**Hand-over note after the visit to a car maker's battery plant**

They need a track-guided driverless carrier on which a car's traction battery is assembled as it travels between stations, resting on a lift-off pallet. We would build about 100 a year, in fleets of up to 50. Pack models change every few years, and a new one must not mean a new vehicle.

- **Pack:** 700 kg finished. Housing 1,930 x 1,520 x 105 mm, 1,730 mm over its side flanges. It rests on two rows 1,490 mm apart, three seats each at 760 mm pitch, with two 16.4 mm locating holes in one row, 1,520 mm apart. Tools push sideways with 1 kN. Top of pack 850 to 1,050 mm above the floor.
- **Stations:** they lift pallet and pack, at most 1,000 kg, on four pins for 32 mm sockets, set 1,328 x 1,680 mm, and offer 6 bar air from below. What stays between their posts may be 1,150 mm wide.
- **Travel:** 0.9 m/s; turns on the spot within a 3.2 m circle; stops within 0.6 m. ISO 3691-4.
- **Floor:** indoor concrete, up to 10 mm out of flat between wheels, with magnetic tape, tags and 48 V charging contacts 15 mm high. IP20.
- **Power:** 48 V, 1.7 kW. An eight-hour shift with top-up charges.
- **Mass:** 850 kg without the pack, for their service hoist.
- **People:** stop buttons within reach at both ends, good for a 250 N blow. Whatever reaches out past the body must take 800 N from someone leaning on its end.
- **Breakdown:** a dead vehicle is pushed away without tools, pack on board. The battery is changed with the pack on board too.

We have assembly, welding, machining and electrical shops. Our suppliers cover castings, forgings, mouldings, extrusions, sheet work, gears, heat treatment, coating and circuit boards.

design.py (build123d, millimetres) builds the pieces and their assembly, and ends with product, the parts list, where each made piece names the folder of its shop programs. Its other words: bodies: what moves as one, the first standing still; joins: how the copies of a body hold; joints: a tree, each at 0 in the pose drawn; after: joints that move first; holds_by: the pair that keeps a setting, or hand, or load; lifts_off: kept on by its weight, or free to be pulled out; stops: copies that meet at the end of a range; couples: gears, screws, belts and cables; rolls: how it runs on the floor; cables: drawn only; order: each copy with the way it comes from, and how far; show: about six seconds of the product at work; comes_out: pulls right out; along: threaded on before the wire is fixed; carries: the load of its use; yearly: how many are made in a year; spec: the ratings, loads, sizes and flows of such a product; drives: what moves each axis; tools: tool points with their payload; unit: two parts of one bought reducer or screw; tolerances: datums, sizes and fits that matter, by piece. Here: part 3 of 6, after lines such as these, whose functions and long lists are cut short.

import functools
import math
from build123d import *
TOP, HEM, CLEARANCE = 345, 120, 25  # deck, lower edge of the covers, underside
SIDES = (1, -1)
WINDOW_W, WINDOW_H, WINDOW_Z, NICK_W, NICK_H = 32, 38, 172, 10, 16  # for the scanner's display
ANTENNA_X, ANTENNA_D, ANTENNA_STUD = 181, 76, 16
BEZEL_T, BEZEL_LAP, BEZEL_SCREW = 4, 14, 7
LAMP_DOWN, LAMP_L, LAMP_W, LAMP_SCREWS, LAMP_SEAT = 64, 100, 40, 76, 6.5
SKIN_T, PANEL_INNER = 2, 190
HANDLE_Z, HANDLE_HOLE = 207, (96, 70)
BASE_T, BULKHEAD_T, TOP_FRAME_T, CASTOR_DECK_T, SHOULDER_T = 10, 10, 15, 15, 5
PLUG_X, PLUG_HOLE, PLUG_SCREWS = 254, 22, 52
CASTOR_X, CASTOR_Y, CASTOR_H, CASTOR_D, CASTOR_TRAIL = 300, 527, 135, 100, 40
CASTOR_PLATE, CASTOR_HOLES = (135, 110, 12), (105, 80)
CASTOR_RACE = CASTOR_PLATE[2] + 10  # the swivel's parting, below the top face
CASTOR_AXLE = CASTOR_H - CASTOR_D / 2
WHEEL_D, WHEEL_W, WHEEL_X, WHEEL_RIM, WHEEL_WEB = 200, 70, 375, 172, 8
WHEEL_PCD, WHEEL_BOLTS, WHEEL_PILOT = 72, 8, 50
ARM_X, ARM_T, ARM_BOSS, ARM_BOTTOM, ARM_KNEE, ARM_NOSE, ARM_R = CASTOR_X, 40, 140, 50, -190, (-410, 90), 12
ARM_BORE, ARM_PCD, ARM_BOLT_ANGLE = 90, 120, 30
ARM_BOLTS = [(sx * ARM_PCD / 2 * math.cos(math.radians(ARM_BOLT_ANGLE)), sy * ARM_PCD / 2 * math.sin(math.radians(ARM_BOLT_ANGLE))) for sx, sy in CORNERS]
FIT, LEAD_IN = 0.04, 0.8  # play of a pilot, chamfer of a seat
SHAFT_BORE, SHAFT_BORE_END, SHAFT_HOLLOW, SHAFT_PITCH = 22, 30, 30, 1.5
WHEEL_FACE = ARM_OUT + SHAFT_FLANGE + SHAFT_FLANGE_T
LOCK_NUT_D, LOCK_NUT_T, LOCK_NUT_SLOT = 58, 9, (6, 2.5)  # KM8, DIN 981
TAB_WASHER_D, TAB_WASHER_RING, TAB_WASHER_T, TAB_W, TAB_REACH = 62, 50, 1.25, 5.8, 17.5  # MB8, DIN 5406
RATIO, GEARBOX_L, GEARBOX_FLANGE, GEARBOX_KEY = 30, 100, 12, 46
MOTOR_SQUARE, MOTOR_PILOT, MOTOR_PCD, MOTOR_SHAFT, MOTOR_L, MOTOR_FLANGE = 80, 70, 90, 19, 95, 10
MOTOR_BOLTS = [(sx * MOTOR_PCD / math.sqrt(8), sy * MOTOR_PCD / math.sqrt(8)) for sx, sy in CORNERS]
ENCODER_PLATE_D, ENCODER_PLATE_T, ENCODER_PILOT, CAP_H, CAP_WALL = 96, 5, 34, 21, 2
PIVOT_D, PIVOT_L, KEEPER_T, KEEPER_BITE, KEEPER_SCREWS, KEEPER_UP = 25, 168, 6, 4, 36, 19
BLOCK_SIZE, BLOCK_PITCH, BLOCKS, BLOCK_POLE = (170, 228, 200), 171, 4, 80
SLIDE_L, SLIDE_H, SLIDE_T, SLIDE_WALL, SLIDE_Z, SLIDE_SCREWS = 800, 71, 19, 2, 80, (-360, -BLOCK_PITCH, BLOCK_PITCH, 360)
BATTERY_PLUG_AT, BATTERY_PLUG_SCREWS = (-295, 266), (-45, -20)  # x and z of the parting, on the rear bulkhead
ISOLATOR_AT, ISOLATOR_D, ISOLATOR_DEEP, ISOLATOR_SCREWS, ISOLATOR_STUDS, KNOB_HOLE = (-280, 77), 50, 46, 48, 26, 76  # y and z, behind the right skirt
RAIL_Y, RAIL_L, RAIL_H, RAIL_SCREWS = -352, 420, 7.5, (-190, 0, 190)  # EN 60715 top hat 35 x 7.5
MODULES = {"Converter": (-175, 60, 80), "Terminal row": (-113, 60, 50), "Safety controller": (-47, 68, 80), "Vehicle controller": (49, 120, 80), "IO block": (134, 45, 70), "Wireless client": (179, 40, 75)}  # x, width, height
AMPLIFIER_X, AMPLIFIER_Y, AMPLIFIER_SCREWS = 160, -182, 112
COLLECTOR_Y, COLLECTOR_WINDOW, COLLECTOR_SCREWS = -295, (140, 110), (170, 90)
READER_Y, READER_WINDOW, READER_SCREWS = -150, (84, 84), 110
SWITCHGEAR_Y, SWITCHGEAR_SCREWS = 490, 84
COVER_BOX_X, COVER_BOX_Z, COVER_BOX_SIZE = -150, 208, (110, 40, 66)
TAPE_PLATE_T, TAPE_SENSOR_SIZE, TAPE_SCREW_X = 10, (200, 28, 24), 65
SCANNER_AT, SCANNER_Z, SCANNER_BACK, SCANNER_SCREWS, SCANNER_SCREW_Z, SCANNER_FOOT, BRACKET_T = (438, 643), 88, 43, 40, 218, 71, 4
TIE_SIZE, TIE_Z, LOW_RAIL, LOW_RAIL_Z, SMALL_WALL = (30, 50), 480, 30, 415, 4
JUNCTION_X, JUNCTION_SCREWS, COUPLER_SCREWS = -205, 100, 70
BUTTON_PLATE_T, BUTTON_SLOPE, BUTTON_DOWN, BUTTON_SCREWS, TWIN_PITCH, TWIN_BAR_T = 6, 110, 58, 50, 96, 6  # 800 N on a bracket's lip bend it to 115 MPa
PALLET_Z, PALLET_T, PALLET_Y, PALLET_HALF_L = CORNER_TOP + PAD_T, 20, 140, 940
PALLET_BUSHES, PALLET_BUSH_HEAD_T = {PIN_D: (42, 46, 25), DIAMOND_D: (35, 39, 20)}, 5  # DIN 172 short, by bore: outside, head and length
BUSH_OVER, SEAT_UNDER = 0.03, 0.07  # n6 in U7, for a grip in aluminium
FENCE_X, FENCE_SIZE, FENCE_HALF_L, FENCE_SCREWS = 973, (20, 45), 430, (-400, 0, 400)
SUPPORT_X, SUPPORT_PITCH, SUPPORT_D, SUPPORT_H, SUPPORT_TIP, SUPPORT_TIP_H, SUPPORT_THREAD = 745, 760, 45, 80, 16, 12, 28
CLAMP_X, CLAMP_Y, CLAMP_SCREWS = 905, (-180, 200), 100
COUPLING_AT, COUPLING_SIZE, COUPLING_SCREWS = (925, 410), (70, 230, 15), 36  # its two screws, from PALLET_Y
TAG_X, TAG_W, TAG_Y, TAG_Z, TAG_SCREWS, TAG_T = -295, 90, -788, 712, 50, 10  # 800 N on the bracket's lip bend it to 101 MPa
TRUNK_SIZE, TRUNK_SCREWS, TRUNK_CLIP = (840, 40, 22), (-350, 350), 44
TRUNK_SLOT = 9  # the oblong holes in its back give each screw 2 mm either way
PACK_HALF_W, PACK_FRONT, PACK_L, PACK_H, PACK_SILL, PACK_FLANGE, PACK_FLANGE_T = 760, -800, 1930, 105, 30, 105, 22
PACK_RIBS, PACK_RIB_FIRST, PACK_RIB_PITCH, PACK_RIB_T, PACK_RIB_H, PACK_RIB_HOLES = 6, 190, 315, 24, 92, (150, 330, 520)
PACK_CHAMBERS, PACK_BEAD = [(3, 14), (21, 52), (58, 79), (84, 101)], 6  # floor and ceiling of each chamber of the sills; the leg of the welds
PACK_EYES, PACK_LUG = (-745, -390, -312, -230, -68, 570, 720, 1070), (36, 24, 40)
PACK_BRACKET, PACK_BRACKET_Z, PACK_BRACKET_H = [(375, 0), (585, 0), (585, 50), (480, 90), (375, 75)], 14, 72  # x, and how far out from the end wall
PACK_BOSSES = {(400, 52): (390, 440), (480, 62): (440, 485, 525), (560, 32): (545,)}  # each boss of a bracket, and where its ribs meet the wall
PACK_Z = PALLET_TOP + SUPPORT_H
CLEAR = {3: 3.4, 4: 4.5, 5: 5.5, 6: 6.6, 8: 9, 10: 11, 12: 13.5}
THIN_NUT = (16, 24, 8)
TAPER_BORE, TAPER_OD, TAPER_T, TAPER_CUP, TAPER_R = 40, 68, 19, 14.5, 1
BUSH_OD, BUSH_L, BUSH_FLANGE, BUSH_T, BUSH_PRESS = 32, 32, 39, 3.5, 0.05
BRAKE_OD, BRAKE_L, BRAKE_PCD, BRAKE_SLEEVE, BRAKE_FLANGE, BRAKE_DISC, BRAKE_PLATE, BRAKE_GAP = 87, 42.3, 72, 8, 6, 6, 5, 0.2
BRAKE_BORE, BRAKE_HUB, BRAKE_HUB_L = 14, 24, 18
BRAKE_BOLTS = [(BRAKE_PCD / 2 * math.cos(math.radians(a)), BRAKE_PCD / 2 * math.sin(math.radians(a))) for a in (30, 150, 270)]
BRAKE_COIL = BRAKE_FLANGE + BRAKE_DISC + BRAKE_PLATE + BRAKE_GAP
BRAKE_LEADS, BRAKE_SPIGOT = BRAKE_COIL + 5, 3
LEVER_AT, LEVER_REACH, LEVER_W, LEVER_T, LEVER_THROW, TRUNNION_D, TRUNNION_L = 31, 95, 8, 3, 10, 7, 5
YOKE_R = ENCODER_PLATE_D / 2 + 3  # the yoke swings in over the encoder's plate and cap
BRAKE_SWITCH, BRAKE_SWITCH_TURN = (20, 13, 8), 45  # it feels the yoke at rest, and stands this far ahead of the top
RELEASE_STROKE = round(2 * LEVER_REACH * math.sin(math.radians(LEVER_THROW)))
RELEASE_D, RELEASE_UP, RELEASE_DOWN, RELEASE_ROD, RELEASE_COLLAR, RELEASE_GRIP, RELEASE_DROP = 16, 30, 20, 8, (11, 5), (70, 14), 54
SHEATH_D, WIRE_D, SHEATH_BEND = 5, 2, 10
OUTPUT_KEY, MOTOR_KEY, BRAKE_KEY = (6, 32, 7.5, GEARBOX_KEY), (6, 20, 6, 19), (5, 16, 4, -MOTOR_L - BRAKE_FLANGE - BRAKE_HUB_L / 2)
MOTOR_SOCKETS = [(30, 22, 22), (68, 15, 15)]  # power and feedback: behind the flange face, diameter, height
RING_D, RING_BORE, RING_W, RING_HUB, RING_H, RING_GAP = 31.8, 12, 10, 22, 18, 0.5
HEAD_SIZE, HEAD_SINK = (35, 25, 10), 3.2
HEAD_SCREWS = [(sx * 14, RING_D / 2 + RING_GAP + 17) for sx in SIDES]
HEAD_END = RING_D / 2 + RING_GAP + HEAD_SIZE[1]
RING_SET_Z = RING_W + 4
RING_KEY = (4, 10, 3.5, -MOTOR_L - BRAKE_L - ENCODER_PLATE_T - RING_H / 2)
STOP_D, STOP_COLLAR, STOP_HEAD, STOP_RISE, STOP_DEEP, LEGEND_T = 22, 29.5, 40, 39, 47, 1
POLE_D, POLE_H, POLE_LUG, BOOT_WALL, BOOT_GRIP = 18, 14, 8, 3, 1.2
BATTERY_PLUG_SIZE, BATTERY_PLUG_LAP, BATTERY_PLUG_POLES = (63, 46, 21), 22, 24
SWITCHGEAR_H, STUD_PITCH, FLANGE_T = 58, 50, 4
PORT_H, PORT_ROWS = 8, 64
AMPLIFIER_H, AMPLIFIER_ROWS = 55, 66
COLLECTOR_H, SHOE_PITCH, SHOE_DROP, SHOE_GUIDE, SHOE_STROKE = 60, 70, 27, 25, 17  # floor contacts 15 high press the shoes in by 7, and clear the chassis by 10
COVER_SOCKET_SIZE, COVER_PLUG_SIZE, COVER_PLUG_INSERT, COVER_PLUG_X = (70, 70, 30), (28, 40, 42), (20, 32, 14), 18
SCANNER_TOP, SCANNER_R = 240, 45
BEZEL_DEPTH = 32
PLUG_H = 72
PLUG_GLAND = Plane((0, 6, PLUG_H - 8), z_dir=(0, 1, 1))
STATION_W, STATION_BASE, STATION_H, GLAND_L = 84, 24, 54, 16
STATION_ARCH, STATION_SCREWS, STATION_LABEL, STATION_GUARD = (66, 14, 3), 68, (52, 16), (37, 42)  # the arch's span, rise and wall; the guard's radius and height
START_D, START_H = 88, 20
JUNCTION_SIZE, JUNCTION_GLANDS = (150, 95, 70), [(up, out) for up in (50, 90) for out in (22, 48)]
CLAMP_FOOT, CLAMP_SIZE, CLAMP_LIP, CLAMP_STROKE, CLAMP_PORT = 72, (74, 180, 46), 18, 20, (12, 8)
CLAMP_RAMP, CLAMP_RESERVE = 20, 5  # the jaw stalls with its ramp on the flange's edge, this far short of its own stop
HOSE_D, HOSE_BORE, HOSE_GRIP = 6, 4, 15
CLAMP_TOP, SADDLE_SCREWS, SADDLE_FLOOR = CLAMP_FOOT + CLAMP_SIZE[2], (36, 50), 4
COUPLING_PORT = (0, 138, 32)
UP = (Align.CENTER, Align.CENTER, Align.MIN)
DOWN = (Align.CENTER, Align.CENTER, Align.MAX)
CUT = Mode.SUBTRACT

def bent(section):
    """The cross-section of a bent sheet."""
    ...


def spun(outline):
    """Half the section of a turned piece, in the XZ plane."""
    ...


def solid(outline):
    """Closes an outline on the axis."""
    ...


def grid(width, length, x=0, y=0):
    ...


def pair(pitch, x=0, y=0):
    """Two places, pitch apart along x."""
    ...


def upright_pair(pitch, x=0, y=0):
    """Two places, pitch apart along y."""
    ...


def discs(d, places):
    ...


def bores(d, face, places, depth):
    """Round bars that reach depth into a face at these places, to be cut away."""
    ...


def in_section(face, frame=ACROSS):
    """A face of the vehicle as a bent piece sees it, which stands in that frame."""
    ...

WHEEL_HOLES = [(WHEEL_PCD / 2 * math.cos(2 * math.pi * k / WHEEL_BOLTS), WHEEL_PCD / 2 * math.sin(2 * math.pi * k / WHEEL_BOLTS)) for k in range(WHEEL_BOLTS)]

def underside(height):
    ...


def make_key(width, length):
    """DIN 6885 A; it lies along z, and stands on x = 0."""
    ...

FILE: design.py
def make_lock_nut():
    with BuildPart() as nut:
        Cylinder(LOCK_NUT_D / 2, LOCK_NUT_T, align=UP)
        chamfer(nut.edges().group_by(Axis.Z)[0], 2.5, 4)
        Cylinder(TAPER_BORE / 2, LOCK_NUT_T, align=UP, mode=CUT)
        with PolarLocations(LOCK_NUT_D / 2, 4):
            Box(2 * LOCK_NUT_SLOT[1], LOCK_NUT_SLOT[0], LOCK_NUT_T, align=UP, mode=CUT)
    return nut.part


def make_tab_washer():  # one tooth is bent into a slot of the nut; the others are drawn flat
    root = LOCK_NUT_D / 2 - LOCK_NUT_SLOT[1]
    with BuildPart() as washer:
        with BuildSketch():
            Circle(TAB_WASHER_RING / 2)
            with PolarLocations(TAB_WASHER_D / 2, 13):
                Rectangle(8, TAB_W, align=(Align.MAX, Align.CENTER))
            Circle(TAPER_BORE / 2 + 0.1, mode=CUT)
            with Locations((-TAB_REACH, 0)):
                Rectangle(4, TAB_W, align=(Align.MAX, Align.CENTER))
            with Locations((root + TAB_WASHER_T, 0)):
                Rectangle(8, 2 * TAB_W, align=(Align.MIN, Align.CENTER), mode=CUT)
        extrude(amount=TAB_WASHER_T)
        with Locations((root, 0, 0)):
            Box(TAB_WASHER_T, TAB_W, 4, align=(Align.MIN, Align.CENTER, Align.MAX))
    return washer.part


def make_bush():
    with BuildPart() as bush:
        Cylinder((BUSH_OD + BUSH_PRESS) / 2, BUSH_L - BUSH_T, align=DOWN)
        Cylinder(BUSH_FLANGE / 2, BUSH_T, align=UP)
        Cylinder(PIVOT_D / 2, 3 * BUSH_L, mode=CUT)
        rims = bush.edges().group_by(Axis.Z)
        chamfer(rims[0] + rims[-1], 0.6)
    return bush.part


def make_wheel_centre():
    inner, outer = WHEEL_X - WHEEL_W / 2 - WHEEL_FACE, WHEEL_X + WHEEL_W / 2 - WHEEL_FACE
    with BuildPart() as centre:
        revolve(spun([(WHEEL_PILOT + 2, 0), (WHEEL_RIM - 24, 0), (WHEEL_RIM - 16, -4), (WHEEL_RIM - 16, inner), (WHEEL_RIM, inner), (WHEEL_RIM, outer), (WHEEL_RIM - 16, outer), (WHEEL_RIM - 20, WHEEL_WEB), (WHEEL_PILOT, WHEEL_WEB), (WHEEL_PILOT, 1)]), Axis.Z)
        add(bores(CLEAR[8], Plane.XY.offset(WHEEL_WEB), WHEEL_HOLES, WHEEL_WEB), mode=CUT)
    return centre.part


def make_wheel_tread():
    with BuildPart() as tread:
        Cylinder(WHEEL_D / 2, WHEEL_W)
        fillet(tread.edges().filter_by(GeomType.CIRCLE), 5)
        Cylinder(WHEEL_RIM / 2, WHEEL_W, mode=CUT)
    return tread.part


def motor_square():
    with BuildSketch() as square:
        Rectangle(MOTOR_SQUARE, MOTOR_SQUARE)
        Circle(MOTOR_PCD / 2 + 7, mode=Mode.INTERSECT)
    return square.sketch


def key_seat(key):
    width, length, floor, middle = key
    return Pos(floor, 0, middle) * make_key(width, length)


def make_gearbox_case():
    square = motor_square()
    with BuildPart() as case:
        Cylinder((ARM_BORE - FIT) / 2, 6, align=UP)
        Cylinder(ARM_BOSS / 2 - 1, GEARBOX_FLANGE, align=DOWN)
        Cylinder(ARM_BORE / 2 - 1, GEARBOX_L - 25, align=DOWN)
        extrude(Pos(0, 0, -GEARBOX_L) * square, 25)
        revolve(spun(solid([(MOTOR_PILOT, -GEARBOX_L), (MOTOR_PILOT, 4 - GEARBOX_L), (40.1, 4 - GEARBOX_L), (40.1, -62), (76, -62), (76, -15), (35.1, -15), (35.1, 6)])), Axis.Z, mode=CUT)
        add(bores(CLEAR[10], Plane.XY, ARM_BOLTS, GEARBOX_FLANGE) + bores(6, underside(2 * GEARBOX_L), MOTOR_BOLTS, 16), mode=CUT)
    return case.part


def make_gearbox_output():
    seat = key_seat(OUTPUT_KEY)
    with BuildPart() as output:
        revolve(spun(solid([(72, -45), (72, -15.1), (35, -15.1), (35, 8), (SHAFT_BORE - 0.02, 8), (SHAFT_BORE - 0.02, 67), (SHAFT_BORE - 2, 68)])), Axis.Z)
        add(seat, mode=CUT)
    return output.part


def make_gearbox_input():
    with BuildPart() as pinion:
        revolve(spun(solid([(40, 5 - GEARBOX_L), (40, -61.9), (48, -61.9), (48, -57), (16, -57), (16, -45.2)])), Axis.Z)
        with Locations((0, 0, -GEARBOX_L)):
            Cylinder(MOTOR_SHAFT / 2, 35, align=UP, mode=CUT)
            Box(MOTOR_SHAFT / 2 + 2.8, MOTOR_KEY[0], 35, align=(Align.MIN, Align.CENTER, Align.MIN), mode=CUT)
    return pinion.part


def make_motor_case():
    square = motor_square()
    with BuildPart() as case:
        extrude(square, -MOTOR_L)
        Cylinder((MOTOR_PILOT - FIT) / 2, 3, align=UP)
        for behind, d, high in MOTOR_SOCKETS:
            with Locations(Location((0, MOTOR_SQUARE / 2, -behind), (-90, 0, 0))):
                Cylinder(d / 2, high, align=UP)
        with BuildSketch(Plane.XY.offset(-MOTOR_FLANGE)):
            for x, y in MOTOR_BOLTS:
                with Locations((x * 1.2, y * 1.2)):
                    SlotCenterToCenter(18, 12, rotation=math.degrees(math.atan2(y, x)))
        extrude(amount=-MOTOR_L, mode=CUT)
        revolve(spun(solid([(17.1, -MOTOR_L), (17.1, -80), (72, -80), (72, -14), (20.1, -14), (20.1, 3)])), Axis.Z, mode=CUT)
        add(bores(CLEAR[6], Plane.XY, MOTOR_BOLTS, MOTOR_FLANGE) + bores(4, underside(2 * MOTOR_L), [(x, -y) for x, y in BRAKE_BOLTS], 12), mode=CUT)
    return case.part


def make_motor_stator():
    with BuildPart() as stator:
        revolve(spun([(44, -70), (50, -78), (66, -78), (72, -70), (72, -24), (66, -16), (50, -16), (44, -24)]), Axis.Z)
    return stator.part


def make_motor_rotor():
    step = -MOTOR_L - BRAKE_L - ENCODER_PLATE_T
    seats = [key_seat(key) for key in (MOTOR_KEY, BRAKE_KEY, RING_KEY)]
    with BuildPart() as rotor:
        revolve(spun(solid([(RING_BORE - 1, step - RING_H), (RING_BORE, step - RING_H + 0.5), (RING_BORE, step), (BRAKE_BORE, step), (BRAKE_BORE, -MOTOR_L - BRAKE_FLANGE), (17, -MOTOR_L - BRAKE_FLANGE), (17, -79.9), (24, -79.9), (24, -70), (43, -70),
                            (43, -24), (26, -24), (26, -14.1), (20, -14.1), (20, 3), (MOTOR_SHAFT - 0.02, 3), (MOTOR_SHAFT - 0.02, 32), (MOTOR_SHAFT - 2, 33)])), Axis.Z)
        add(seats, mode=CUT)
    return rotor.part


TRUNNIONS = [Location((s * (BRAKE_OD / 2 - TRUNNION_L), 0, LEVER_AT), (0, s * 90, 0)) for s in SIDES]


def make_brake_body():
    with BuildPart() as body:
        with Locations((0, 0, BRAKE_L)):
            Cylinder(BRAKE_OD / 2, BRAKE_L - BRAKE_COIL, align=DOWN)
        chamfer(body.edges().group_by(Axis.Z)[-1], 0.9)
        Cylinder(BRAKE_OD / 2, BRAKE_FLANGE, align=UP)
        with Locations(*BRAKE_BOLTS):
            Cylinder(BRAKE_SLEEVE / 2, BRAKE_COIL + 1, align=UP)
        with Locations((0, BRAKE_OD / 2, BRAKE_LEADS)):
            Box(10, 8, 8)  # socket of its lead
        with Locations((0, 0, BRAKE_L)):
            Cylinder((ENCODER_PILOT - FIT) / 2, BRAKE_SPIGOT, align=UP)
        Cylinder(BRAKE_HUB / 2 + 0.5, BRAKE_L + BRAKE_SPIGOT, align=UP, mode=CUT)
        add(bores(4.3, Plane.XY.offset(BRAKE_L), BRAKE_BOLTS, BRAKE_L), mode=CUT)
        with Locations(*TRUNNIONS):
            Cylinder(TRUNNION_D / 2 + 0.05, TRUNNION_L, align=UP, mode=CUT)
    return body.part


def make_brake_lever():  # 30 N at its eye draw the armature off, so that a dead vehicle can be pushed; let go, the brake's springs bring it back
    with BuildPart() as lever:
        with BuildSketch(Plane.XY.offset(LEVER_AT)):
            Circle(YOKE_R + LEVER_T)
            Rectangle(LEVER_W, LEVER_REACH, align=(Align.CENTER, Align.MIN))
            Circle(YOKE_R, mode=CUT)
            split(bisect_by=Plane.XZ.offset(6), keep=Keep.BOTTOM)
            with Locations((0, LEVER_REACH)):
                Circle(6)
                Circle(WIRE_D / 2 + 0.75, mode=CUT)
        extrude(amount=LEVER_W / 2, both=True)
        with Locations(*TRUNNIONS), Locations((0, 0, 0.1)):
            Cylinder(TRUNNION_D / 2, YOKE_R + 1 + TRUNNION_L - BRAKE_OD / 2, align=UP)
    return lever.part


def make_brake_switch():  # closed only while the lever is home
    length, height, width = BRAKE_SWITCH
    with BuildPart() as switch:
        with Locations((0, BRAKE_OD / 2 - 1, LEVER_AT - LEVER_W / 2 - 1)):
            Box(length, height + 1, width, align=(Align.CENTER, Align.MIN, Align.MAX))
        Cylinder(BRAKE_OD / 2, BRAKE_L, align=UP, mode=CUT)
        with Locations((0, YOKE_R + LEVER_T / 2, LEVER_AT - LEVER_W / 2)):
            Cylinder(1.5, 1, align=DOWN)  # its plunger, pressed in
    return switch.part


def make_release_guide():  # its lock and the sheath's adjuster are left out
    chamber, ceiling = RELEASE_COLLAR[0] + 0.1, RELEASE_UP - 4
    floor = ceiling - RELEASE_COLLAR[1] - RELEASE_STROKE
    with BuildPart() as guide:
        with BuildSketch():
            RegularPolygon(THIN_NUT[1] / 2, 6, major_radius=False)
        extrude(amount=-6)
        Cylinder(RELEASE_D / 2, RELEASE_UP, align=UP)
        Cylinder(RELEASE_D / 2, RELEASE_DOWN, align=DOWN)
        revolve(spun(solid([(RELEASE_ROD + 0.1, -RELEASE_DOWN), (RELEASE_ROD + 0.1, floor), (chamber, floor), (chamber, ceiling), (WIRE_D + 1, ceiling), (WIRE_D + 1, RELEASE_UP)])), Axis.Z, mode=CUT)
    return guide.part


def make_release_handle():
    (length, thick), (collar, high), top = RELEASE_GRIP, RELEASE_COLLAR, RELEASE_UP - 4
    with BuildPart() as handle:
        with Locations(Location((0, 0, -RELEASE_DROP), (90, 0, 0))):
            Cylinder(thick / 2, length)
        fillet(handle.edges().filter_by(GeomType.CIRCLE), 4)
        revolve(spun(solid([(RELEASE_ROD, -RELEASE_DROP), (RELEASE_ROD, top - high), (collar, top - high), (collar, top)])), Axis.Z)
    return handle.part


def make_brake_armature():
    with BuildPart() as armature:
        with BuildSketch(Plane.XY.offset(BRAKE_COIL - BRAKE_PLATE)):
            Circle(BRAKE_OD / 2 - 0.5)
            Circle(BRAKE_HUB / 2 + 0.5, mode=CUT)
            add(discs(BRAKE_SLEEVE + 0.4, BRAKE_BOLTS), mode=CUT)
        extrude(amount=BRAKE_PLATE)
    return armature.part


def make_brake_disc():
    with BuildPart() as disc:
        with Locations((0, 0, BRAKE_FLANGE + BRAKE_GAP / 2)):
            Cylinder((BRAKE_PCD - BRAKE_SLEEVE) / 2 - 1, BRAKE_DISC, align=UP)
        with Locations((0, 0, BRAKE_FLANGE)):
            Cylinder(BRAKE_HUB / 2, BRAKE_HUB_L, align=UP)
            Cylinder(BRAKE_BORE / 2, BRAKE_HUB_L, align=UP, mode=CUT)
            Box(BRAKE_BORE / 2 + 2.3, BRAKE_KEY[0], BRAKE_HUB_L, align=(Align.MAX, Align.CENTER, Align.MIN), mode=CUT)
    return disc.part


def make_encoder_head():
    with BuildPart() as head:
        with Locations((0, HEAD_END, 0)):
            Box(*HEAD_SIZE, align=(Align.CENTER, Align.MAX, Align.MIN))
        fillet(head.edges().filter_by(Axis.Z), 1.5)
        with Locations(Location((0, HEAD_END, HEAD_SIZE[2] / 2), (-90, 0, 0))):
            Cylinder(3.4, 4, align=UP)
        add(bores(CLEAR[3], Plane.XY.offset(HEAD_SIZE[2]), HEAD_SCREWS, HEAD_SIZE[2]), mode=CUT)
        add(bores(5.8, Plane.XY.offset(HEAD_SIZE[2]), HEAD_SCREWS, HEAD_SINK), mode=CUT)
    return head.part


def make_encoder_ring():
    with BuildPart() as ring:
        Cylinder(RING_D / 2, RING_W, align=UP)
        Cylinder(RING_HUB / 2, RING_H, align=UP)
        Cylinder(RING_BORE / 2, RING_H, align=UP, mode=CUT)
        Box(RING_BORE / 2 + 1.8, RING_KEY[0], RING_H, align=(Align.MAX, Align.CENTER, Align.MIN), mode=CUT)
        with Locations(Location((0, 0, RING_SET_Z), (-90, 0, 0))):
            Cylinder(3 / 2, RING_HUB, align=UP, mode=CUT)
    return ring.part


# ---------------------------------------------------------------- bought: castors


def make_castor_plate():
    with BuildPart() as plate:
        with BuildSketch():
            RectangleRounded(*CASTOR_PLATE[:2], 10)
            add(discs(CLEAR[10], grid(*CASTOR_HOLES)), mode=CUT)
        extrude(amount=-CASTOR_PLATE[2])
        Cylinder(50, CASTOR_RACE, align=DOWN)
        revolve(spun(solid([(60.1, -CASTOR_RACE), (60.1, -14), (76.2, -14), (76.2, -5)])), Axis.Z, mode=CUT)
    return plate.part


def make_castor_fork():
    with BuildPart() as fork:
        revolve(spun(solid([(100, -CASTOR_RACE - 9), (100, -CASTOR_RACE - 0.05), (60, -CASTOR_RACE - 0.05), (60, -13.9), (76, -13.9), (76, -5.1)])), Axis.Z)
        with BuildSketch(Plane.YZ):
            Polygon((-44, -CASTOR_RACE - 7), (46, -CASTOR_RACE - 7), (CASTOR_TRAIL + 23, -CASTOR_AXLE + 6), (CASTOR_TRAIL - 15, -CASTOR_AXLE - 18), align=None)
            with Locations((CASTOR_TRAIL, -CASTOR_AXLE)):
                Circle(24)
                Circle(10.03, mode=CUT)
        extrude(amount=10.9, both=True)
    return fork.part


def make_castor_wheels():
    half = [(20, 11), (CASTOR_D - 6, 11), (CASTOR_D, 14), (CASTOR_D, 40), (CASTOR_D - 6, 43), (CASTOR_D - 22, 43), (CASTOR_D - 30, 34), (48, 34), (42, 43), (0, 43)]
    with BuildPart() as wheels:
        revolve(spun([(d, -z) for d, z in half[::-1]] + half), Axis.Z)
    return wheels.part


# ---------------------------------------------------------------- bought: supply and controls


def make_battery_block():
    width, length, height = BLOCK_SIZE
    with BuildPart() as block:
        Box(width, length, height, align=UP)
        fillet(block.edges().filter_by(Axis.Z), 6)
        chamfer(block.faces().sort_by(Axis.Z)[0].edges(), 2)
        with Locations(*[(x, y, height) for x, y in upright_pair(2 * BLOCK_POLE)]):
            Cylinder(POLE_D / 2, POLE_H, align=UP)
        with BuildSketch(Plane.XY.offset(height)):
            with GridLocations(24, 90, 6, 2):
                Circle(8)  # valve caps
        extrude(amount=-1.5, mode=CUT)
    return block.part


def make_terminal_boot():  # the cable passes through its side
    with BuildPart() as boot:
        Cylinder(POLE_D / 2 + BOOT_WALL, POLE_H + BOOT_WALL, align=UP)
        fillet(boot.edges().group_by(Axis.Z)[-1], 2)
        Cylinder((POLE_D - BOOT_GRIP) / 2, POLE_H, align=UP, mode=CUT)
        with Locations(Location((0, 0, POLE_LUG), (0, 90, 0))):
            Cylinder(5, 2 * POLE_D, mode=CUT)
    return boot.part


def make_slide_channel():  # closed at its inner end, which is the home stop
    with BuildPart() as channel:
        Box(SLIDE_L, SLIDE_H, SLIDE_T - 3, align=UP)
        with Locations((SLIDE_L / 2 - 3, 0, SLIDE_WALL)):
            Box(SLIDE_L, SLIDE_H - 2 * SLIDE_WALL, SLIDE_T - 3 - 2 * SLIDE_WALL, align=(Align.MAX, Align.CENTER, Align.MIN), mode=CUT)
            Box(SLIDE_L, SLIDE_H - 15, SLIDE_T, align=(Align.MAX, Align.CENTER, Align.MIN), mode=CUT)
        add(bores(CLEAR[5], Plane.XY.offset(SLIDE_WALL), [(x, 0) for x in SLIDE_SCREWS], SLIDE_WALL), mode=CUT)
    return channel.part


def make_slide_runner():
    edge, web, lip = SLIDE_H / 2 - SLIDE_WALL, SLIDE_H / 2 - 10, SLIDE_T - 3 - SLIDE_WALL
    half = [(web, SLIDE_T), (web, lip), (edge, lip), (edge, 6), (web - SLIDE_WALL, 6), (web - SLIDE_WALL, SLIDE_T - SLIDE_WALL)]
    with BuildPart() as runner:
        with BuildSketch(Plane.YZ.offset(-SLIDE_L / 2)):
            Polygon(*half[::-1], *[(-y, z) for y, z in half], align=None)
        extrude(amount=SLIDE_L - 3)
        with Locations((-SLIDE_L / 2, 0, SLIDE_T)):
            Box(28, 20, 6, align=DOWN)  # lever of the lock, which holds it in and out
        add(bores(CLEAR[5], Plane.XY.offset(SLIDE_T), [(x, 0) for x in SLIDE_SCREWS], SLIDE_WALL), mode=CUT)
    return runner.part


def make_battery_socket():
    length, width, height = BATTERY_PLUG_SIZE
    with BuildPart() as socket:
        Box(length, width, height, align=(Align.MAX, Align.CENTER, Align.MIN))
        with Locations(*[(0, y, height / 2) for _, y in upright_pair(BATTERY_PLUG_POLES)]):
            Box(2 * BATTERY_PLUG_LAP, 14, 14, mode=CUT)
        add(bores(CLEAR[5], Plane.XY.offset(height), [(x, 0) for x in BATTERY_PLUG_SCREWS], height), mode=CUT)
    return socket.part


def make_battery_plug():
    length, width, height = BATTERY_PLUG_SIZE
    with BuildPart() as plug:
        Box(length - BATTERY_PLUG_LAP, width, height, align=(Align.MIN, Align.CENTER, Align.MIN))
        with Locations(*[(0, y, height / 2) for _, y in upright_pair(BATTERY_PLUG_POLES)]):
            Box(2 * BATTERY_PLUG_LAP, 14, 14)
    return plug.part


def flanged_box(size, flange, d, places, radius=4):
    """A box on a thin flange with screw holes."""
    with BuildPart() as unit:
        with BuildSketch():
            RectangleRounded(*flange, 4)
            add(discs(CLEAR[d], places), mode=CUT)
        extrude(amount=FLANGE_T)
        with BuildSketch():
            RectangleRounded(*size[:2], radius)
        extrude(amount=size[2])
    return unit.part


def make_switchgear(width):
    box = flanged_box((width, 70, SWITCHGEAR_H), (width, SWITCHGEAR_SCREWS + 14), 5, upright_pair(SWITCHGEAR_SCREWS), 10)
    with BuildPart() as unit:
        add(box)
        with Locations(*[(x, y, SWITCHGEAR_H) for x, y in upright_pair(STUD_PITCH)]):
            Cylinder(POLE_D / 2, POLE_H, align=UP)
        with Locations((0, 0, SWITCHGEAR_H)):
            Box(width - 12, 20, 5, align=UP)
    return unit.part


def make_isolator():
    with BuildPart() as unit:
        with BuildSketch():
            RectangleRounded(ISOLATOR_SCREWS + 14, ISOLATOR_SCREWS + 14, 6)
            add(discs(CLEAR[5], grid(ISOLATOR_SCREWS, ISOLATOR_SCREWS)), mode=CUT)
        extrude(amount=FLANGE_T)
        Cylinder(ISOLATOR_D / 2, ISOLATOR_DEEP, align=DOWN)
        with Locations(*[(x, y, -ISOLATOR_DEEP) for x, y in pair(ISOLATOR_STUDS)]):
            Cylinder(POLE_D / 2, POLE_H, align=DOWN)
        Cylinder(23, FLANGE_T + 2, align=UP)
        with BuildSketch():
            SlotOverall(46, 12)  # the knob
        extrude(amount=20)
    return unit.part


def cover_plug_insert():  # its contacts and latch are left out
    return Pos(COVER_PLUG_X, 0, COVER_SOCKET_SIZE[2]) * Box(*COVER_PLUG_INSERT, align=DOWN, mode=Mode.PRIVATE)


def make_cover_socket():
    box, insert = flanged_box(COVER_SOCKET_SIZE, (COVER_SOCKET_SIZE[0], SWITCHGEAR_SCREWS + 14), 5, upright_pair(SWITCHGEAR_SCREWS)), cover_plug_insert()
    with BuildPart() as socket:
        add(box)
        add(insert, mode=CUT)
    return socket.part


COVER_PLUG_GLAND = Location((COVER_PLUG_X, -COVER_PLUG_SIZE[1] / 2 - 10, COVER_SOCKET_SIZE[2] + 25), (90, 0, 0))


def make_cover_plug():
    with BuildPart() as plug:
        with BuildSketch(Plane.XY.offset(COVER_SOCKET_SIZE[2])):
            with Locations((COVER_PLUG_X, 0)):
                RectangleRounded(*COVER_PLUG_SIZE[:2], 5)
        extrude(amount=COVER_PLUG_SIZE[2])
        add(cover_plug_insert())
        with Locations(COVER_PLUG_GLAND):
            Cylinder(10, 12, align=DOWN)
    return plug.part


def make_cover_box():
    with BuildPart() as box:
        with BuildSketch():
            RectangleRounded(*COVER_BOX_SIZE[:2], 4)
        extrude(amount=COVER_BOX_SIZE[2])
    return box.part


def make_sounder():
    box = flanged_box((66, 66, 45), (66, SWITCHGEAR_SCREWS + 14), 5, upright_pair(SWITCHGEAR_SCREWS), 30)
    with BuildPart() as unit:
        add(box)
        revolve(spun([(24, 45), (56, 45), (24, 25)]), Axis.Z, mode=CUT)
    return unit.part


def make_din_rail():
    half = [(13.5, 0), (13.5, RAIL_H - 1), (17.5, RAIL_H - 1), (17.5, RAIL_H), (12.5, RAIL_H), (12.5, 1)]
    with BuildPart() as rail:
        with BuildSketch(Plane.YZ):
            Polygon(*half, *[(-y, z) for y, z in half[::-1]], align=None)
        extrude(amount=RAIL_L / 2, both=True)
        add(bores(5.2, Plane.XY.offset(1), [(x, 0) for x in RAIL_SCREWS], 1), mode=CUT)
    return rail.part


def make_module(name):
    """A case that clips on the top-hat rail, with two rows of plugs; z = 0 is the rail's top."""
    _, width, height = MODULES[name]
    foot = [(21, 0), (21, -4.5), (17.6, -4.5), (16.9, -2.2), (16.9, -1), (17.55, -1), (17.55, 0)]
    with BuildPart() as module:
        Box(width, 100, height, align=UP)
        chamfer(module.edges().filter_by(Axis.X).group_by(Axis.Z)[-1], 6)
        with BuildSketch(Plane.YZ):
            for s in SIDES:
                Polygon(*[(s * y, z) for y, z in foot[::-s]], align=None)
        extrude(amount=width / 2, both=True)
        with Locations(*[(x, y, height) for x, y in upright_pair(PORT_ROWS)]):
            Box(width - 4, 14, PORT_H, align=UP)
        with Locations(*[(x, 0, height) for x in range(-width // 2 + 8, width // 2 - 4, 8)]):
            Box(3, 34, 4, mode=CUT)  # vents
    return module.part


def make_amplifier():
    box = flanged_box((100, 98, AMPLIFIER_H), (100, AMPLIFIER_SCREWS + 12), 4, upright_pair(AMPLIFIER_SCREWS))
    with BuildPart() as unit:
        add(box)
        with Locations(*[(x, y, AMPLIFIER_H) for x, y in upright_pair(AMPLIFIER_ROWS)]):
            Box(84, 16, PORT_H, align=UP)
        with Locations((0, 0, AMPLIFIER_H)), GridLocations(9, 0, 9, 1):
            Box(5, 40, 24, mode=CUT)  # cooling fins
    return unit.part


def make_duct(length, width, height, screws=(), closed=False):
    """Wiring duct along x, its back on z = 0."""
    with BuildPart() as duct:
        Box(length, width, height, align=UP)
        with Locations((0, 0, 2)):
            Box(length, width - 4, height - 4 * closed, align=UP, mode=CUT)
        with Locations((0, 0, 10)), GridLocations(40, 0, int(length / 40) - 1, 1):
            Box(8, width, height - 16, align=UP, mode=CUT)
        if screws:
            add(bores(CLEAR[4], Plane.XY.offset(2), [(x, 0) for x in screws], 2), mode=CUT)
    return duct.part


def make_collector():
    box = flanged_box((COLLECTOR_WINDOW[0] - 4, COLLECTOR_WINDOW[1] - 4, COLLECTOR_H), (COLLECTOR_SCREWS[0] + 20, COLLECTOR_WINDOW[1] + 16), 6, grid(*COLLECTOR_SCREWS))
    with BuildPart() as unit:
        add(box)
        with Locations(*pair(SHOE_PITCH)):
            Box(32, 92, SHOE_GUIDE + SHOE_STROKE, align=UP, mode=CUT)  # the shoes' guides
        with Locations(*[Location((x, COLLECTOR_WINDOW[1] / 2 - 2, 45), (-90, 0, 0)) for x, _ in pair(SHOE_PITCH)]):
            Cylinder(POLE_D / 2, POLE_H, align=UP)
    return unit.part


def make_collector_shoe():
    with BuildPart() as shoe:
        with Locations((0, 0, -SHOE_DROP)):
            Box(32, 92, SHOE_GUIDE + SHOE_DROP, align=UP)
        chamfer(shoe.edges().filter_by(Axis.X).group_by(Axis.Z)[0], 12)
    return shoe.part


def make_tag_reader():
    box = flanged_box((80, 80, 26), (READER_SCREWS + 18, 80), 6, pair(READER_SCREWS), 8)
    with BuildPart() as unit:
        add(box)
        with BuildSketch():
            RectangleRounded(80, 80, 8)
        extrude(amount=-BASE_T)
        with Locations(Location((0, 40, 15), (-90, 0, 0))):
            Cylinder(6, 8, align=UP)
    return unit.part


def make_tape_sensor():
    with BuildPart() as unit:
        Box(*TAPE_SENSOR_SIZE, align=UP)
        chamfer(unit.edges().filter_by(Axis.Z), 2)
        with Locations((-88, 0, TAPE_SENSOR_SIZE[2])):
            Cylinder(6, 10, align=UP)
        add(bores(CLEAR[4], Plane.XY.offset(TAPE_SENSOR_SIZE[2]), pair(2 * TAPE_SCREW_X), TAPE_SENSOR_SIZE[2]), mode=CUT)
    return unit.part


def make_earth_strap():
    with BuildPart() as strap:
        extrude(bent(([(-12, 0), (14, 0), (40, 2 - CLEARANCE)], 2, 3)), 12, both=True)
        add(bores(CLEAR[5], in_section(Plane.XY.offset(2)), [(0, 0)], 2), mode=CUT)
    return strap.part


# ---------------------------------------------------------------- bought: what shows on the body


def make_scanner():
    with BuildPart() as scanner:
        with BuildSketch(Plane.XY.offset(HEM - 4)):
            Circle(SCANNER_R)
            Rectangle(SCANNER_BACK, 2 * SCANNER_R, align=(Align.MIN, Align.CENTER))
        extrude(amount=SCANNER_TOP - HEM + 4)
        split(bisect_by=Plane.YZ.offset(SCANNER_BACK), keep=Keep.BOTTOM)
        with Locations((20, 0, SCANNER_TOP)):
            Cylinder(8, 10, align=UP)
        with Locations((-SCANNER_R, 0, WINDOW_Z - 6)):
            Box(8, 26, 16, mode=CUT)
        add(bores(5, Plane.YZ.offset(SCANNER_BACK), pair(SCANNER_SCREWS, y=SCANNER_SCREW_Z), 10), mode=CUT)
    return scanner.part


def make_scanner_optics():
    with BuildPart() as optics:
        revolve(spun(solid([(2 * SCANNER_R - 4, SCANNER_Z), (2 * SCANNER_R - 4, SCANNER_Z + 3), (2 * SCANNER_R - 14, HEM - 4)])), Axis.Z)
    return optics.part


def make_scanner_display():
    with BuildPart() as display:
        with Locations((4 - SCANNER_R, 0, WINDOW_Z - 6)):
            Box(3, 26, 16, align=(Align.MAX, Align.CENTER, Align.CENTER))
    return display.part


def make_lamp():
    with BuildPart() as lamp:
        with BuildSketch():
            SlotOverall(LAMP_L, LAMP_W)
        extrude(amount=16)
        fillet(lamp.faces().sort_by(Axis.Z)[-1].edges(), 11)
        Cylinder(6, 14, align=DOWN)
        add(bores(CLEAR[4], Plane.XY.offset(16), pair(LAMP_SCREWS), 16) + bores(8.5, Plane.XY.offset(16), pair(LAMP_SCREWS), 16 - LAMP_SEAT), mode=CUT)
    return lamp.part


def make_stop_body():
    with BuildPart() as body:
        Cylinder(STOP_COLLAR / 2, 11, align=UP)
        fillet(body.edges().group_by(Axis.Z)[-1], 1.2)
        Cylinder(STOP_D / 2, 13, align=DOWN)
        add(bores(18.3, Plane.XY.offset(11), [(0, 0)], 6), mode=CUT)
    return body.part


def make_stop_head():
    with BuildPart() as head:
        with Locations((0, 0, STOP_RISE)):
            Cylinder(STOP_HEAD / 2, 19, align=DOWN)
        fillet(head.edges().group_by(Axis.Z)[-1], 9)
        fillet(head.edges().group_by(Axis.Z)[0], 1.5)
        with Locations((0, 0, 5)):
            Cylinder(9.1, STOP_RISE - 10, align=UP)
    return head.part


def make_ring_nut():
    with BuildPart() as nut:
        Cylinder(STOP_COLLAR / 2, 6, align=UP)
        with PolarLocations(STOP_COLLAR / 2, 12):
            Cylinder(1.4, 6, align=UP, mode=CUT)
        Cylinder(STOP_D / 2, 6, align=UP, mode=CUT)
    return nut.part


def make_contact_block():
    with BuildPart() as contacts:
        with Locations((0, 0, -13)):
            Box(STOP_COLLAR, STOP_COLLAR, 6, align=DOWN)
            Box(20, 38, STOP_DEEP - 13, align=DOWN)
    return contacts.part


def make_key_switch():
    with BuildPart() as switch:
        Cylinder(STOP_COLLAR / 2, 14, align=UP)
        chamfer(switch.edges().group_by(Axis.Z)[-1], 3)
        Cylinder(STOP_D / 2, 13, align=DOWN)
        with Locations((0, 0, 14)):
            Box(2, 10, 8, mode=CUT)
    return switch.part


def make_pallet_bush(bore):
    outside, head, length = PALLET_BUSHES[bore]
    with BuildPart() as bush:
        with Locations((0, 0, PALLET_T)):
            Cylinder((outside + BUSH_OVER) / 2, length - PALLET_BUSH_HEAD_T, align=DOWN)
            Cylinder(head / 2, PALLET_BUSH_HEAD_T, align=UP)
        Cylinder(bore / 2, PALLET_T + PALLET_BUSH_HEAD_T, align=UP, mode=CUT)
        ends = bush.edges().group_by(Axis.Z)
        chamfer(ends[0] + ends[-1], 1)
    return bush.part


def make_antenna():
    with BuildPart() as antenna:
        Cylinder(ANTENNA_D / 2, 40, align=UP)
        fillet(antenna.edges().group_by(Axis.Z)[-1], 32)
        Cylinder(ANTENNA_STUD / 2, 18, align=DOWN)
    return antenna.part


def make_bezel(size):
    width, height = size
    with BuildPart() as bezel:
        with BuildSketch():
            RectangleRounded(width, height, 4)
            add(discs(CLEAR[4], grid(width - 2 * BEZEL_SCREW, height - 2 * BEZEL_SCREW)), mode=CUT)
        extrude(amount=BEZEL_T)
        with BuildSketch():
            RectangleRounded(width - 2 * BEZEL_LAP - 2, height - 2 * BEZEL_LAP - 2, 4)
        extrude(amount=-BEZEL_DEPTH)
        with Locations((0, 0, BEZEL_T)):
            Box(width - 2 * BEZEL_LAP, height - 2 * BEZEL_LAP, 2, align=DOWN, mode=CUT)
    return bezel.part


def make_bezel_face(size, buttons):
    with BuildPart() as face:
        with Locations((0, 0, BEZEL_T - 2)):
            Box(size[0] - 2 * BEZEL_LAP, size[1] - 2 * BEZEL_LAP, 1.5, align=UP)
            if buttons:
                with GridLocations(35, 0, buttons, 1):
                    Cylinder(14, 8, align=UP)
                    Cylinder(10.5, 11, align=UP)
                lamp, *_, selector, _ = GridLocations(35, 0, buttons, 1).local_locations
                with Locations(lamp):
                    Cylinder(8, 24, align=UP)
                with Locations(selector):
                    Box(6, 20, 24, align=UP)
    return face.part


def make_handle():
    width, height = HANDLE_HOLE
    with BuildPart() as handle:
        with BuildSketch():
            Rectangle(width + 16, height + 40)
            Ellipse(width + 6, height / 2 + 13, mode=Mode.INTERSECT)
        extrude(amount=3)
        with BuildSketch():
            RectangleRounded(width - 0.4, height - 0.4, 4)
        extrude(amount=-30)
        with BuildSketch(Plane.XZ):
            for s in SIDES:
                Polygon(*[(s * (width / 2 - 1), -SKIN_T), (s * (width / 2 + 0.6), -SKIN_T), (s * (width / 2 - 1), -SKIN_T - 10)][::-s], align=None)  # barbs
        extrude(amount=15, both=True)
        with BuildSketch(Plane.XY.offset(3)):
            with Locations((0, -6)):
                RectangleRounded(width - 6, height - 18, 3)
        extrude(amount=-31, mode=CUT)
    return handle.part


def make_deck_socket():
    box = flanged_box((30, 40, 22), (30, PLUG_SCREWS + 12), 4, upright_pair(PLUG_SCREWS))
    with BuildPart() as socket:
        add(box)
        Cylinder(10, 13, align=DOWN)
    return socket.part


def make_deck_plug():
    with BuildPart() as plug:
        with BuildSketch(Plane.XY.offset(22)):
            RectangleRounded(28, 38, 5)
        extrude(amount=PLUG_H - 22)
        with Locations(PLUG_GLAND):
            Cylinder(9, 28, align=UP)
    return plug.part

# ---------------------------------------------------------------- bought: what shows on the carrier


def station_arches():
    """On its two end faces the base rises into the lid in an arch."""
    span, rise, wall = STATION_ARCH
    with BuildPart() as arches:
        with BuildSketch(Plane.YZ.offset(STATION_W / 2 - wall), Plane.YZ.offset(-STATION_W / 2)):
            with BuildLine():
                arc = ThreePointArc((-span / 2, STATION_BASE), (0, STATION_BASE + rise), (span / 2, STATION_BASE))
                Line(arc @ 1, arc @ 0)
            make_face()
        extrude(amount=wall, dir=(1, 0, 0))
    return arches.part


def make_station_base():
    arches = station_arches()
    with BuildPart() as base:
        with BuildSketch():
            RectangleRounded(STATION_W, STATION_W, 8)
        extrude(amount=STATION_BASE)
        add(arches)
        with Locations(Location((-20, STATION_W / 2, STATION_BASE / 2), (-90, 0, 0))):
            Cylinder(8, GLAND_L, align=UP)
        add(bores(4, underside(0), upright_pair(BUTTON_SCREWS), 10), mode=CUT)
        add(bores(18, Plane.YZ.offset(STATION_W / 2), [(0, STATION_BASE - 4)], 1.5), mode=CUT)  # knock-out for a second gland
    return base.part


def make_station_lid():
    arches, (radius, height), top = station_arches(), STATION_GUARD, Plane.XY.offset(STATION_H)
    screws = grid(STATION_SCREWS, STATION_SCREWS)
    with BuildPart() as lid:
        with BuildSketch(Plane.XY.offset(STATION_BASE)):
            RectangleRounded(STATION_W, STATION_W, 8)
        extrude(amount=STATION_H - STATION_BASE)
        fillet(lid.faces().sort_by(Axis.Z)[-1].edges(), 3)
        add(arches, mode=CUT)
        with BuildPart(mode=Mode.ADD):  # U-shaped guard, open toward the hand
            with BuildSketch(top):
                for r, mode in ((radius, Mode.ADD), (radius - 4, CUT)):
                    Circle(r, mode=mode)
                    Rectangle(radius, 2 * r, align=(Align.MIN, Align.CENTER), mode=mode)
            extrude(amount=height)
            split(bisect_by=Plane((28, 0, STATION_H), z_dir=(1, 0, 0.5)), keep=Keep.BOTTOM)
        with Locations(top):
            Cylinder(STOP_COLLAR / 2, 11, align=UP)
        add(bores(18.3, top.offset(11), [(0, 0)], 6) + bores(7, top, screws, 3), mode=CUT)
        with Locations(top.offset(-1)), Locations(*screws):  # its captive screws
            Cylinder(3, 2, align=DOWN)
            Box(6, 1, 2, mode=CUT)
        with BuildSketch(*[Plane.XZ.offset(s * STATION_W / 2) for s in SIDES]):  # recesses for labels
            with Locations((0, (STATION_BASE + STATION_H) / 2)):
                RectangleRounded(*STATION_LABEL, 2)
        extrude(amount=0.6, both=True, mode=CUT)
    return lid.part


def make_start_button():
    with BuildPart() as button:
        Cylinder(START_D / 2, START_H, align=UP)
        chamfer(button.edges().group_by(Axis.Z)[-1], 6, 11)
        with Locations(Location((-10, 6 - START_D / 2, 7), (90, 0, 0))):
            Cylinder(6, GLAND_L, align=UP)
        add(bores(4, underside(0), upright_pair(BUTTON_SCREWS), 10) + bores(50, Plane.XY.offset(START_H), [(0, 0)], 3), mode=CUT)
    return button.part


def make_start_ring():
    with BuildPart() as ring:
        revolve(spun(solid([(50, START_H - 3), (50, START_H + 1), (38, START_H + 1), (36, START_H - 1), (34, START_H + 2)])), Axis.Z)
    return ring.part


def make_junction_box():
    width, height, depth = JUNCTION_SIZE
    with BuildPart() as box:
        with BuildSketch():
            Rectangle(JUNCTION_SCREWS + 30, TIE_SIZE[1] + 4)
            add(discs(CLEAR[4], pair(JUNCTION_SCREWS)), mode=CUT)
        extrude(amount=FLANGE_T)
        with BuildSketch():
            with Locations((0, (TIE_SIZE[1] + height) / 2)):
                RectangleRounded(width, height, 5)
        extrude(amount=depth)
        with Locations(*[Location((0, up, out), (0, 90, 0)) for up, out in JUNCTION_GLANDS]):
            Cylinder(8, width + 8)
    return box.part


def make_data_coupler():
    return flanged_box((44, 44, 170), (COUPLER_SCREWS + 20, 44), 4, pair(COUPLER_SCREWS))


def clamp_tee(play):
    """The T-section on which a clamp's jaw runs in its foot."""
    with BuildSketch(Plane.YZ) as tee:
        with Locations((0, CLAMP_FOOT)):
            Rectangle(40 + 2 * play, 8, align=(Align.CENTER, Align.MAX))
        with Locations((0, CLAMP_FOOT - 10)):
            Rectangle(60 + 2 * play, 8 + 2 * play)
    return tee.sketch


CLAMP_FITTINGS = [Location((0, s * (CLAMP_SCREWS / 2 + 15 + CLAMP_PORT[1]), CLAMP_PORT[0]), (-90 * s, 0, 0)) for s in (-1, 1)]  # front and rear mouth


def make_blanking_plug():
    with BuildPart() as plug:
        Cylinder(HOSE_D / 2, HOSE_GRIP, align=DOWN)
        chamfer(plug.edges().group_by(Axis.Z)[0], 0.6)
        Cylinder(4, 14, align=UP)
    return plug.part


def make_clamp_foot():
    slot = clamp_tee(0.05)
    with BuildPart() as foot:
        Box(60, CLAMP_SCREWS + 30, CLAMP_FOOT, align=UP)
        with BuildSketch(Plane.XZ):
            with Locations((0, 38)), GridLocations(30, 20, 2, 2):
                Circle(4)
        extrude(amount=80, both=True, mode=CUT)
        extrude(Pos(CLAMP_STROKE, 0) * slot, 2 * CLAMP_STROKE + CLAMP_RESERVE, dir=(-1, 0, 0), mode=CUT)
        with Locations(*CLAMP_FITTINGS):  # push-in fittings at both ends of a through port
            Cylinder(6, CLAMP_PORT[1], align=DOWN)
            Cylinder(HOSE_D / 2, HOSE_GRIP, align=DOWN, mode=CUT)
            Cylinder(HOSE_BORE / 2, CLAMP_SCREWS, align=DOWN, mode=CUT)
        add(bores(8, underside(0), upright_pair(CLAMP_SCREWS), 20), mode=CUT)
    return foot.part


# Its springs wedge the ramp onto the housing's flange; the station's air draws it back. At a friction of 0.15, their 1.5 kN
# hold the flange down with 2.2 kN and grip its edge with 1.2 kN, also if it lies 1.8 mm lower or ends 5 mm further in
def make_clamp_body():
    half, top, flange = CLAMP_SIZE[0] / 2, CLAMP_TOP, SUPPORT_H + PACK_FLANGE_T
    tee, tip, edge = clamp_tee(0), -half - CLAMP_LIP, PACK_HALF_W + PACK_FLANGE - CLAMP_X
    throat = edge + CLAMP_RESERVE + 2
    ramp = [(x, flange + (edge - x) * math.tan(math.radians(CLAMP_RAMP))) for x in (tip, throat)]
    with BuildPart() as body:
        with BuildSketch(Plane.XZ) as section:
            Polygon((throat, CLAMP_FOOT), (half, CLAMP_FOOT), (half, top), (tip, top), *ramp, align=None)
            chamfer(section.vertices().filter_by(lambda v: v.Y < CLAMP_FOOT + 1 or v.Y > top - 1), 7)
        extrude(amount=CLAMP_SIZE[1] / 2, both=True)
        extrude(tee, CLAMP_STROKE, dir=(-1, 0, 0))
        add(bores(6, Plane.XY.offset(top), grid(*SADDLE_SCREWS), 15), mode=CUT)
    return body.part


def make_clamp_saddle():
    top, half = CLAMP_TOP, CLAMP_SIZE[0] / 2
    with BuildPart() as saddle:
        with Locations((half + 5, 0, top)):
            Box(CLAMP_SIZE[0] + CLAMP_LIP + 5, 110, 8, align=(Align.MAX, Align.CENTER, Align.MIN))
        with Locations((half + 5, 0, top)):
            Box(5, 56, top - 5 - FENCE_SIZE[1], align=(Align.MAX, Align.CENTER, Align.MAX))  # ends above the fence
        fillet(saddle.edges().filter_by(Axis.Y).group_by(Axis.Z)[-1].sort_by(Axis.X)[-1], 6)
        with Locations(*[(x, y, top + 8) for x, y in grid(*SADDLE_SCREWS)]):
            CounterBoreHole(CLEAR[6] / 2, 5.5, 8 - SADDLE_FLOOR, 8)
        with Locations((0, 0, top + 8)):
            CounterSinkHole(5, 8, 8)
        add(bores(CLEAR[6], Plane.YZ.offset(half + 5), pair(24, y=CLAMP_FOOT - 8), 5), mode=CUT)
    return saddle.part


def make_air_coupling():  # the station docks into it from below
    width, length, thickness = COUPLING_SIZE
    _, port_y, port_z = COUPLING_PORT
    with BuildPart() as coupling:
        with BuildSketch():
            with Locations((0, length / 2 - 20)):
                RectangleRounded(width, length, 8)
            add(discs(CLEAR[8], pair(COUPLING_SCREWS)), mode=CUT)
        extrude(amount=-thickness)
        with Locations(*upright_pair(96, y=port_y)):
            Cylinder(16, 30, align=UP)  # guide bushes
        with Locations((0, port_y, 0)):
            Box(24, 24, port_z + 10, align=UP)
        add(bores(16, Plane.XY.offset(30), upright_pair(96, y=port_y), 30 + thickness), mode=CUT)
    return coupling.part


def make_data_tag():
    with BuildPart() as tag:
        Box(TAG_W - 12, 36, 42, align=UP)
        chamfer(tag.faces().sort_by(Axis.Z)[-1].edges(), 5)
        add(bores(5, underside(0), pair(TAG_SCREWS), 12), mode=CUT)
    return tag.part


def make_trunking():
    with BuildPart() as trunking:
        Box(*TRUNK_SIZE, align=DOWN)
        Box(TRUNK_CLIP, TRUNK_SIZE[1] + 4, TRUNK_SIZE[2], align=DOWN)  # the clip at its middle
        with Locations((0, 0, -2)):
            Box(TRUNK_SIZE[0], TRUNK_SIZE[1] - 4, TRUNK_SIZE[2], align=DOWN, mode=CUT)
        with BuildSketch():
            with Locations(*[(x, 0) for x in TRUNK_SCREWS]):
                SlotOverall(TRUNK_SLOT, CLEAR[5])
        extrude(amount=-2, mode=CUT)
    return trunking.part


def pack_bracket():
    """A ribbed corner bracket of the housing, with its weld; the end wall is y = 0."""
    (inner, _), (outer, _) = PACK_BRACKET[:2]
    with BuildPart() as bracket:
        with BuildSketch() as plan:
            Polygon(*PACK_BRACKET, align=None)
            fillet(plan.vertices().filter_by(lambda v: v.Y > 0), 16)
            offset(amount=-5, mode=CUT)
            for boss, feet in PACK_BOSSES.items():
                add(discs(40, [boss]))
                for x in feet:
                    SlotCenterPoint(((boss[0] + x) / 2, (boss[1] + 3) / 2), boss, 4)
            add(discs(20, PACK_BOSSES), mode=CUT)
        extrude(amount=PACK_BRACKET_H)
        with BuildSketch(Plane.XZ):
            with Locations(((inner + outer) / 2, PACK_BRACKET_H / 2)):
                RectangleRounded(outer - inner + 2 * PACK_BEAD, PACK_BRACKET_H + 2 * PACK_BEAD, PACK_BEAD)
        extrude(amount=2 - PACK_BEAD, taper=45)
    return bracket.part


def pack_lug():
    """A round-nosed lug of the housing, with its weld; the end wall is y = 0."""
    width, reach, height = PACK_LUG
    with BuildPart() as lug:
        with BuildSketch() as plan:
            Rectangle(width, reach, align=(Align.CENTER, Align.MIN))
            fillet(plan.vertices().group_by(Axis.Y)[-1], 14)
            add(discs(8, [(0, reach / 2)]), mode=CUT)
        extrude(amount=height / 2, both=True)
        with BuildSketch(Plane.XZ):
            RectangleRounded(width + 2 * PACK_BEAD, height + 2 * PACK_BEAD, PACK_BEAD)
        extrude(amount=2 - PACK_BEAD, taper=45)
    return lug.part


def make_battery_housing():
    bracket, lug = pack_bracket(), pack_lug()
    rear, top, inner = PACK_FRONT + PACK_L, PACK_Z + PACK_H, PACK_HALF_W - PACK_SILL
    edge, middle = PACK_HALF_W + PACK_FLANGE, PACK_FRONT + PACK_L / 2
    ribs = [PACK_FRONT + PACK_RIB_FIRST + k * PACK_RIB_PITCH for k in range(PACK_RIBS)]
    eyes = [(edge - 57, y) for y in PACK_EYES]
    with BuildPart() as half:
        with Locations((0, middle, PACK_Z)):
            Box(PACK_HALF_W, PACK_L, PACK_H, align=(Align.MIN, Align.CENTER, Align.MIN))
        with Locations((0, middle, PACK_Z + 3)):
            Box(inner, PACK_L - 80, PACK_H, align=(Align.MIN, Align.CENTER, Align.MIN), mode=CUT)
        with Locations(*[(0, y, PACK_Z) for y in ribs]):
            Box(inner, PACK_RIB_T, PACK_RIB_H, align=(Align.MIN, Align.CENTER, Align.MIN))
        with Locations(*[(inner - 26, y, PACK_Z) for y in ribs]):
            Cylinder(14, PACK_H - 2, align=UP)  # mounting sleeves
        for y in ribs:
            add(bores(10, Plane.XZ.offset(PACK_RIB_T / 2 - y), [(x, top - 45) for x in PACK_RIB_HOLES], 8), mode=CUT)
        with BuildSketch(Plane.XY.offset(PACK_Z)) as flange:  # side flange with its scallops
            Polygon((inner, PACK_FRONT), (edge - 33, PACK_FRONT), (edge - 25, -690), (edge - 80, -630), (edge, -420), (edge, 720), (edge - 80, 920), (edge - 30, 990), (edge - 33, rear), (inner, rear), align=None)
            fillet(flange.vertices().filter_by(lambda v: abs(v.X - edge + 80) < 1), 50)
            add(discs(18, eyes) + discs(36, [(edge - 57, 90)]), mode=CUT)
        extrude(amount=PACK_FLANGE_T)
        with BuildSketch(Plane.XY.offset(PACK_Z + PACK_FLANGE_T)):  # collars of its sleeves
            add(discs(30, eyes))
            add(discs(18, eyes), mode=CUT)
        extrude(amount=2)
        with BuildPart(mode=Mode.ADD):
            with Locations((0, rear, PACK_Z + PACK_BRACKET_Z)):
                add(bracket)
            with Locations(*[(x, rear, PACK_Z + 34) for x in (620, 280)]):
                add(lug)
            mirror(about=Plane.XZ.offset(-middle))
        with BuildSketch(Plane.XY.offset(top - 20)):  # shelves for the plugs
            Polygon((0, PACK_FRONT), (0, PACK_FRONT - 200), (210, PACK_FRONT - 190), (330, PACK_FRONT - 30), (330, PACK_FRONT), align=None)
            Polygon((0, rear), (430, rear), (370, rear + 120), (0, rear + 120), align=None)
        extrude(amount=6)
        with BuildSketch(Plane.YZ.offset(310)):
            Polygon((PACK_FRONT, top), (PACK_FRONT - 50, top - 14), (PACK_FRONT - 50, top - 20), (PACK_FRONT, top - 55), align=None)
        extrude(amount=6)
        for floor, ceiling in PACK_CHAMBERS:
            with Locations((PACK_HALF_W - PACK_SILL / 2, middle, PACK_Z + floor)):
                Box(PACK_SILL - 7, PACK_L, ceiling - floor, align=UP, mode=CUT)
        with Locations((PACK_HALF_W + 32, PACK_FRONT, PACK_Z + 11), (PACK_HALF_W + 32, rear, PACK_Z + 11)):
            Box(60, 60, 13, mode=CUT)
        add(bores(7, Plane.XY.offset(top), [(SUPPORT_X, middle + (k - 5.5) * 160) for k in range(12)], 10), mode=CUT)  # for the lid
        add(bores(7, Plane.XY.offset(top), [(x, y) for x in range(45, inner - 45, 90) for y in (PACK_FRONT + 20, rear - 20)], 10), mode=CUT)
    with BuildPart() as housing:
        add(half.part)
        mirror(half.part, Plane.YZ)
        with Locations(*[(0, y, PACK_Z + PACK_RIB_H) for y in ribs]):
            Box(90, 2 * PACK_RIB_T, 24, mode=CUT)  # way for the bus bars
        with Locations(*[Location((x, PACK_FRONT, PACK_Z + 34), (0, 0, 180)) for x in (-205, 85)]):
            add(lug)
        add(bores(SUPPORT_TIP + 0.4, Plane((0, PALLET_Y, PACK_Z + 5)), upright_pair(2 * SUPPORT_PITCH, SUPPORT_X), 5), mode=CUT)  # on one side only, so that it can't lie turned round
    return housing.part


# ---------------------------------------------------------------- where each copy stands, and in what order it goes in

PLACES, BODIES, JOINS, SCREW_SIZES = {}, {"chassis": []}, [], {}
HERE, HALF_TURN, FLIP = Location(), Rot(0, 0, 180), Rot(180, 0, 0)
ENDS = (HERE, HALF_TURN)  # front and rear, and likewise right and left
UPRIGHT, LENGTHWISE = Rot(0, -90, 0), Rot(0, 0, 90)  # for stock that is drawn along x
SIDE_NAMES = {1: "right", -1: "left"}


def listed(vector):
    return [round(v, 3) + 0.0 for v in vector]


def way(place, x=0, y=0, z=0):
    """A move along a place's own axes."""
    return (place * Pos(x, y, z)).position - place.position


def on(place, points, z=0):
    return [place * Pos(x, y, z) for x, y in points]


def join(kind, firsts, seconds):
    """Joins the copies of two lists in pairs; a list of one meets all of the other."""
    JOINS.extend([firsts[k % len(firsts)], seconds[k % len(seconds)], kind] for k in range(max(len(firsts), len(seconds))))


class Bench:
    """Steps of assembly. A path lists the moves that take a copy out of its place."""

    def __init__(self, body="chassis"):
        self.body, self.steps = body, []

    def step(self, copies, path, **words):
        moves = [Vector(move) for move in path]
        how = {"from": listed(moves[0].normalized()), "travel": round(moves[0].length, 1)} if len(moves) == 1 else {"path": [listed(move) for move in moves]} if moves else {}
        self.steps.append({"put": copies, **how, **words})

    def stand(self, piece, places, body=None):
        places = places if isinstance(places, list) else [places]
        known = PLACES.setdefault(piece, [])
        copies = [f"{piece}-{len(known) + k + 1}" for k in range(len(places))]
        known += places
        BODIES.setdefault(body or self.body, []).extend(copies)
        return copies

    def fit(self, piece, places, *path, body=None, **words):
        copies = self.stand(piece, places, body)
        self.step(copies, path, **words)
        return copies

    def push(self, piece, places, travel, body=None):
        """Fits copies along their own z axis."""
        return self.fit(piece, places, way(places[0] if isinstance(places, list) else places, z=travel), body=body)

    def unit(self, parts, *path):
        """Fits the parts of one bought unit together: (piece, place) or (piece, place, body)."""
        copies = [copy for part in parts for copy in self.stand(*part)]
        self.step(copies, path)
        return copies

    def screws(self, head, d, length, places, body=None):
        SCREW_SIZES[f"{head} screw M{d}x{length}"] = (head, d, length)
        return self.push(f"{head} screw M{d}x{length}", places, length + 15, body)

    def take(self, name, bench, *path):
        """Fits what was built on another bench."""
        self.steps.append({"group": name, "steps": bench.steps})
        self.step([f"@{name}"], path)
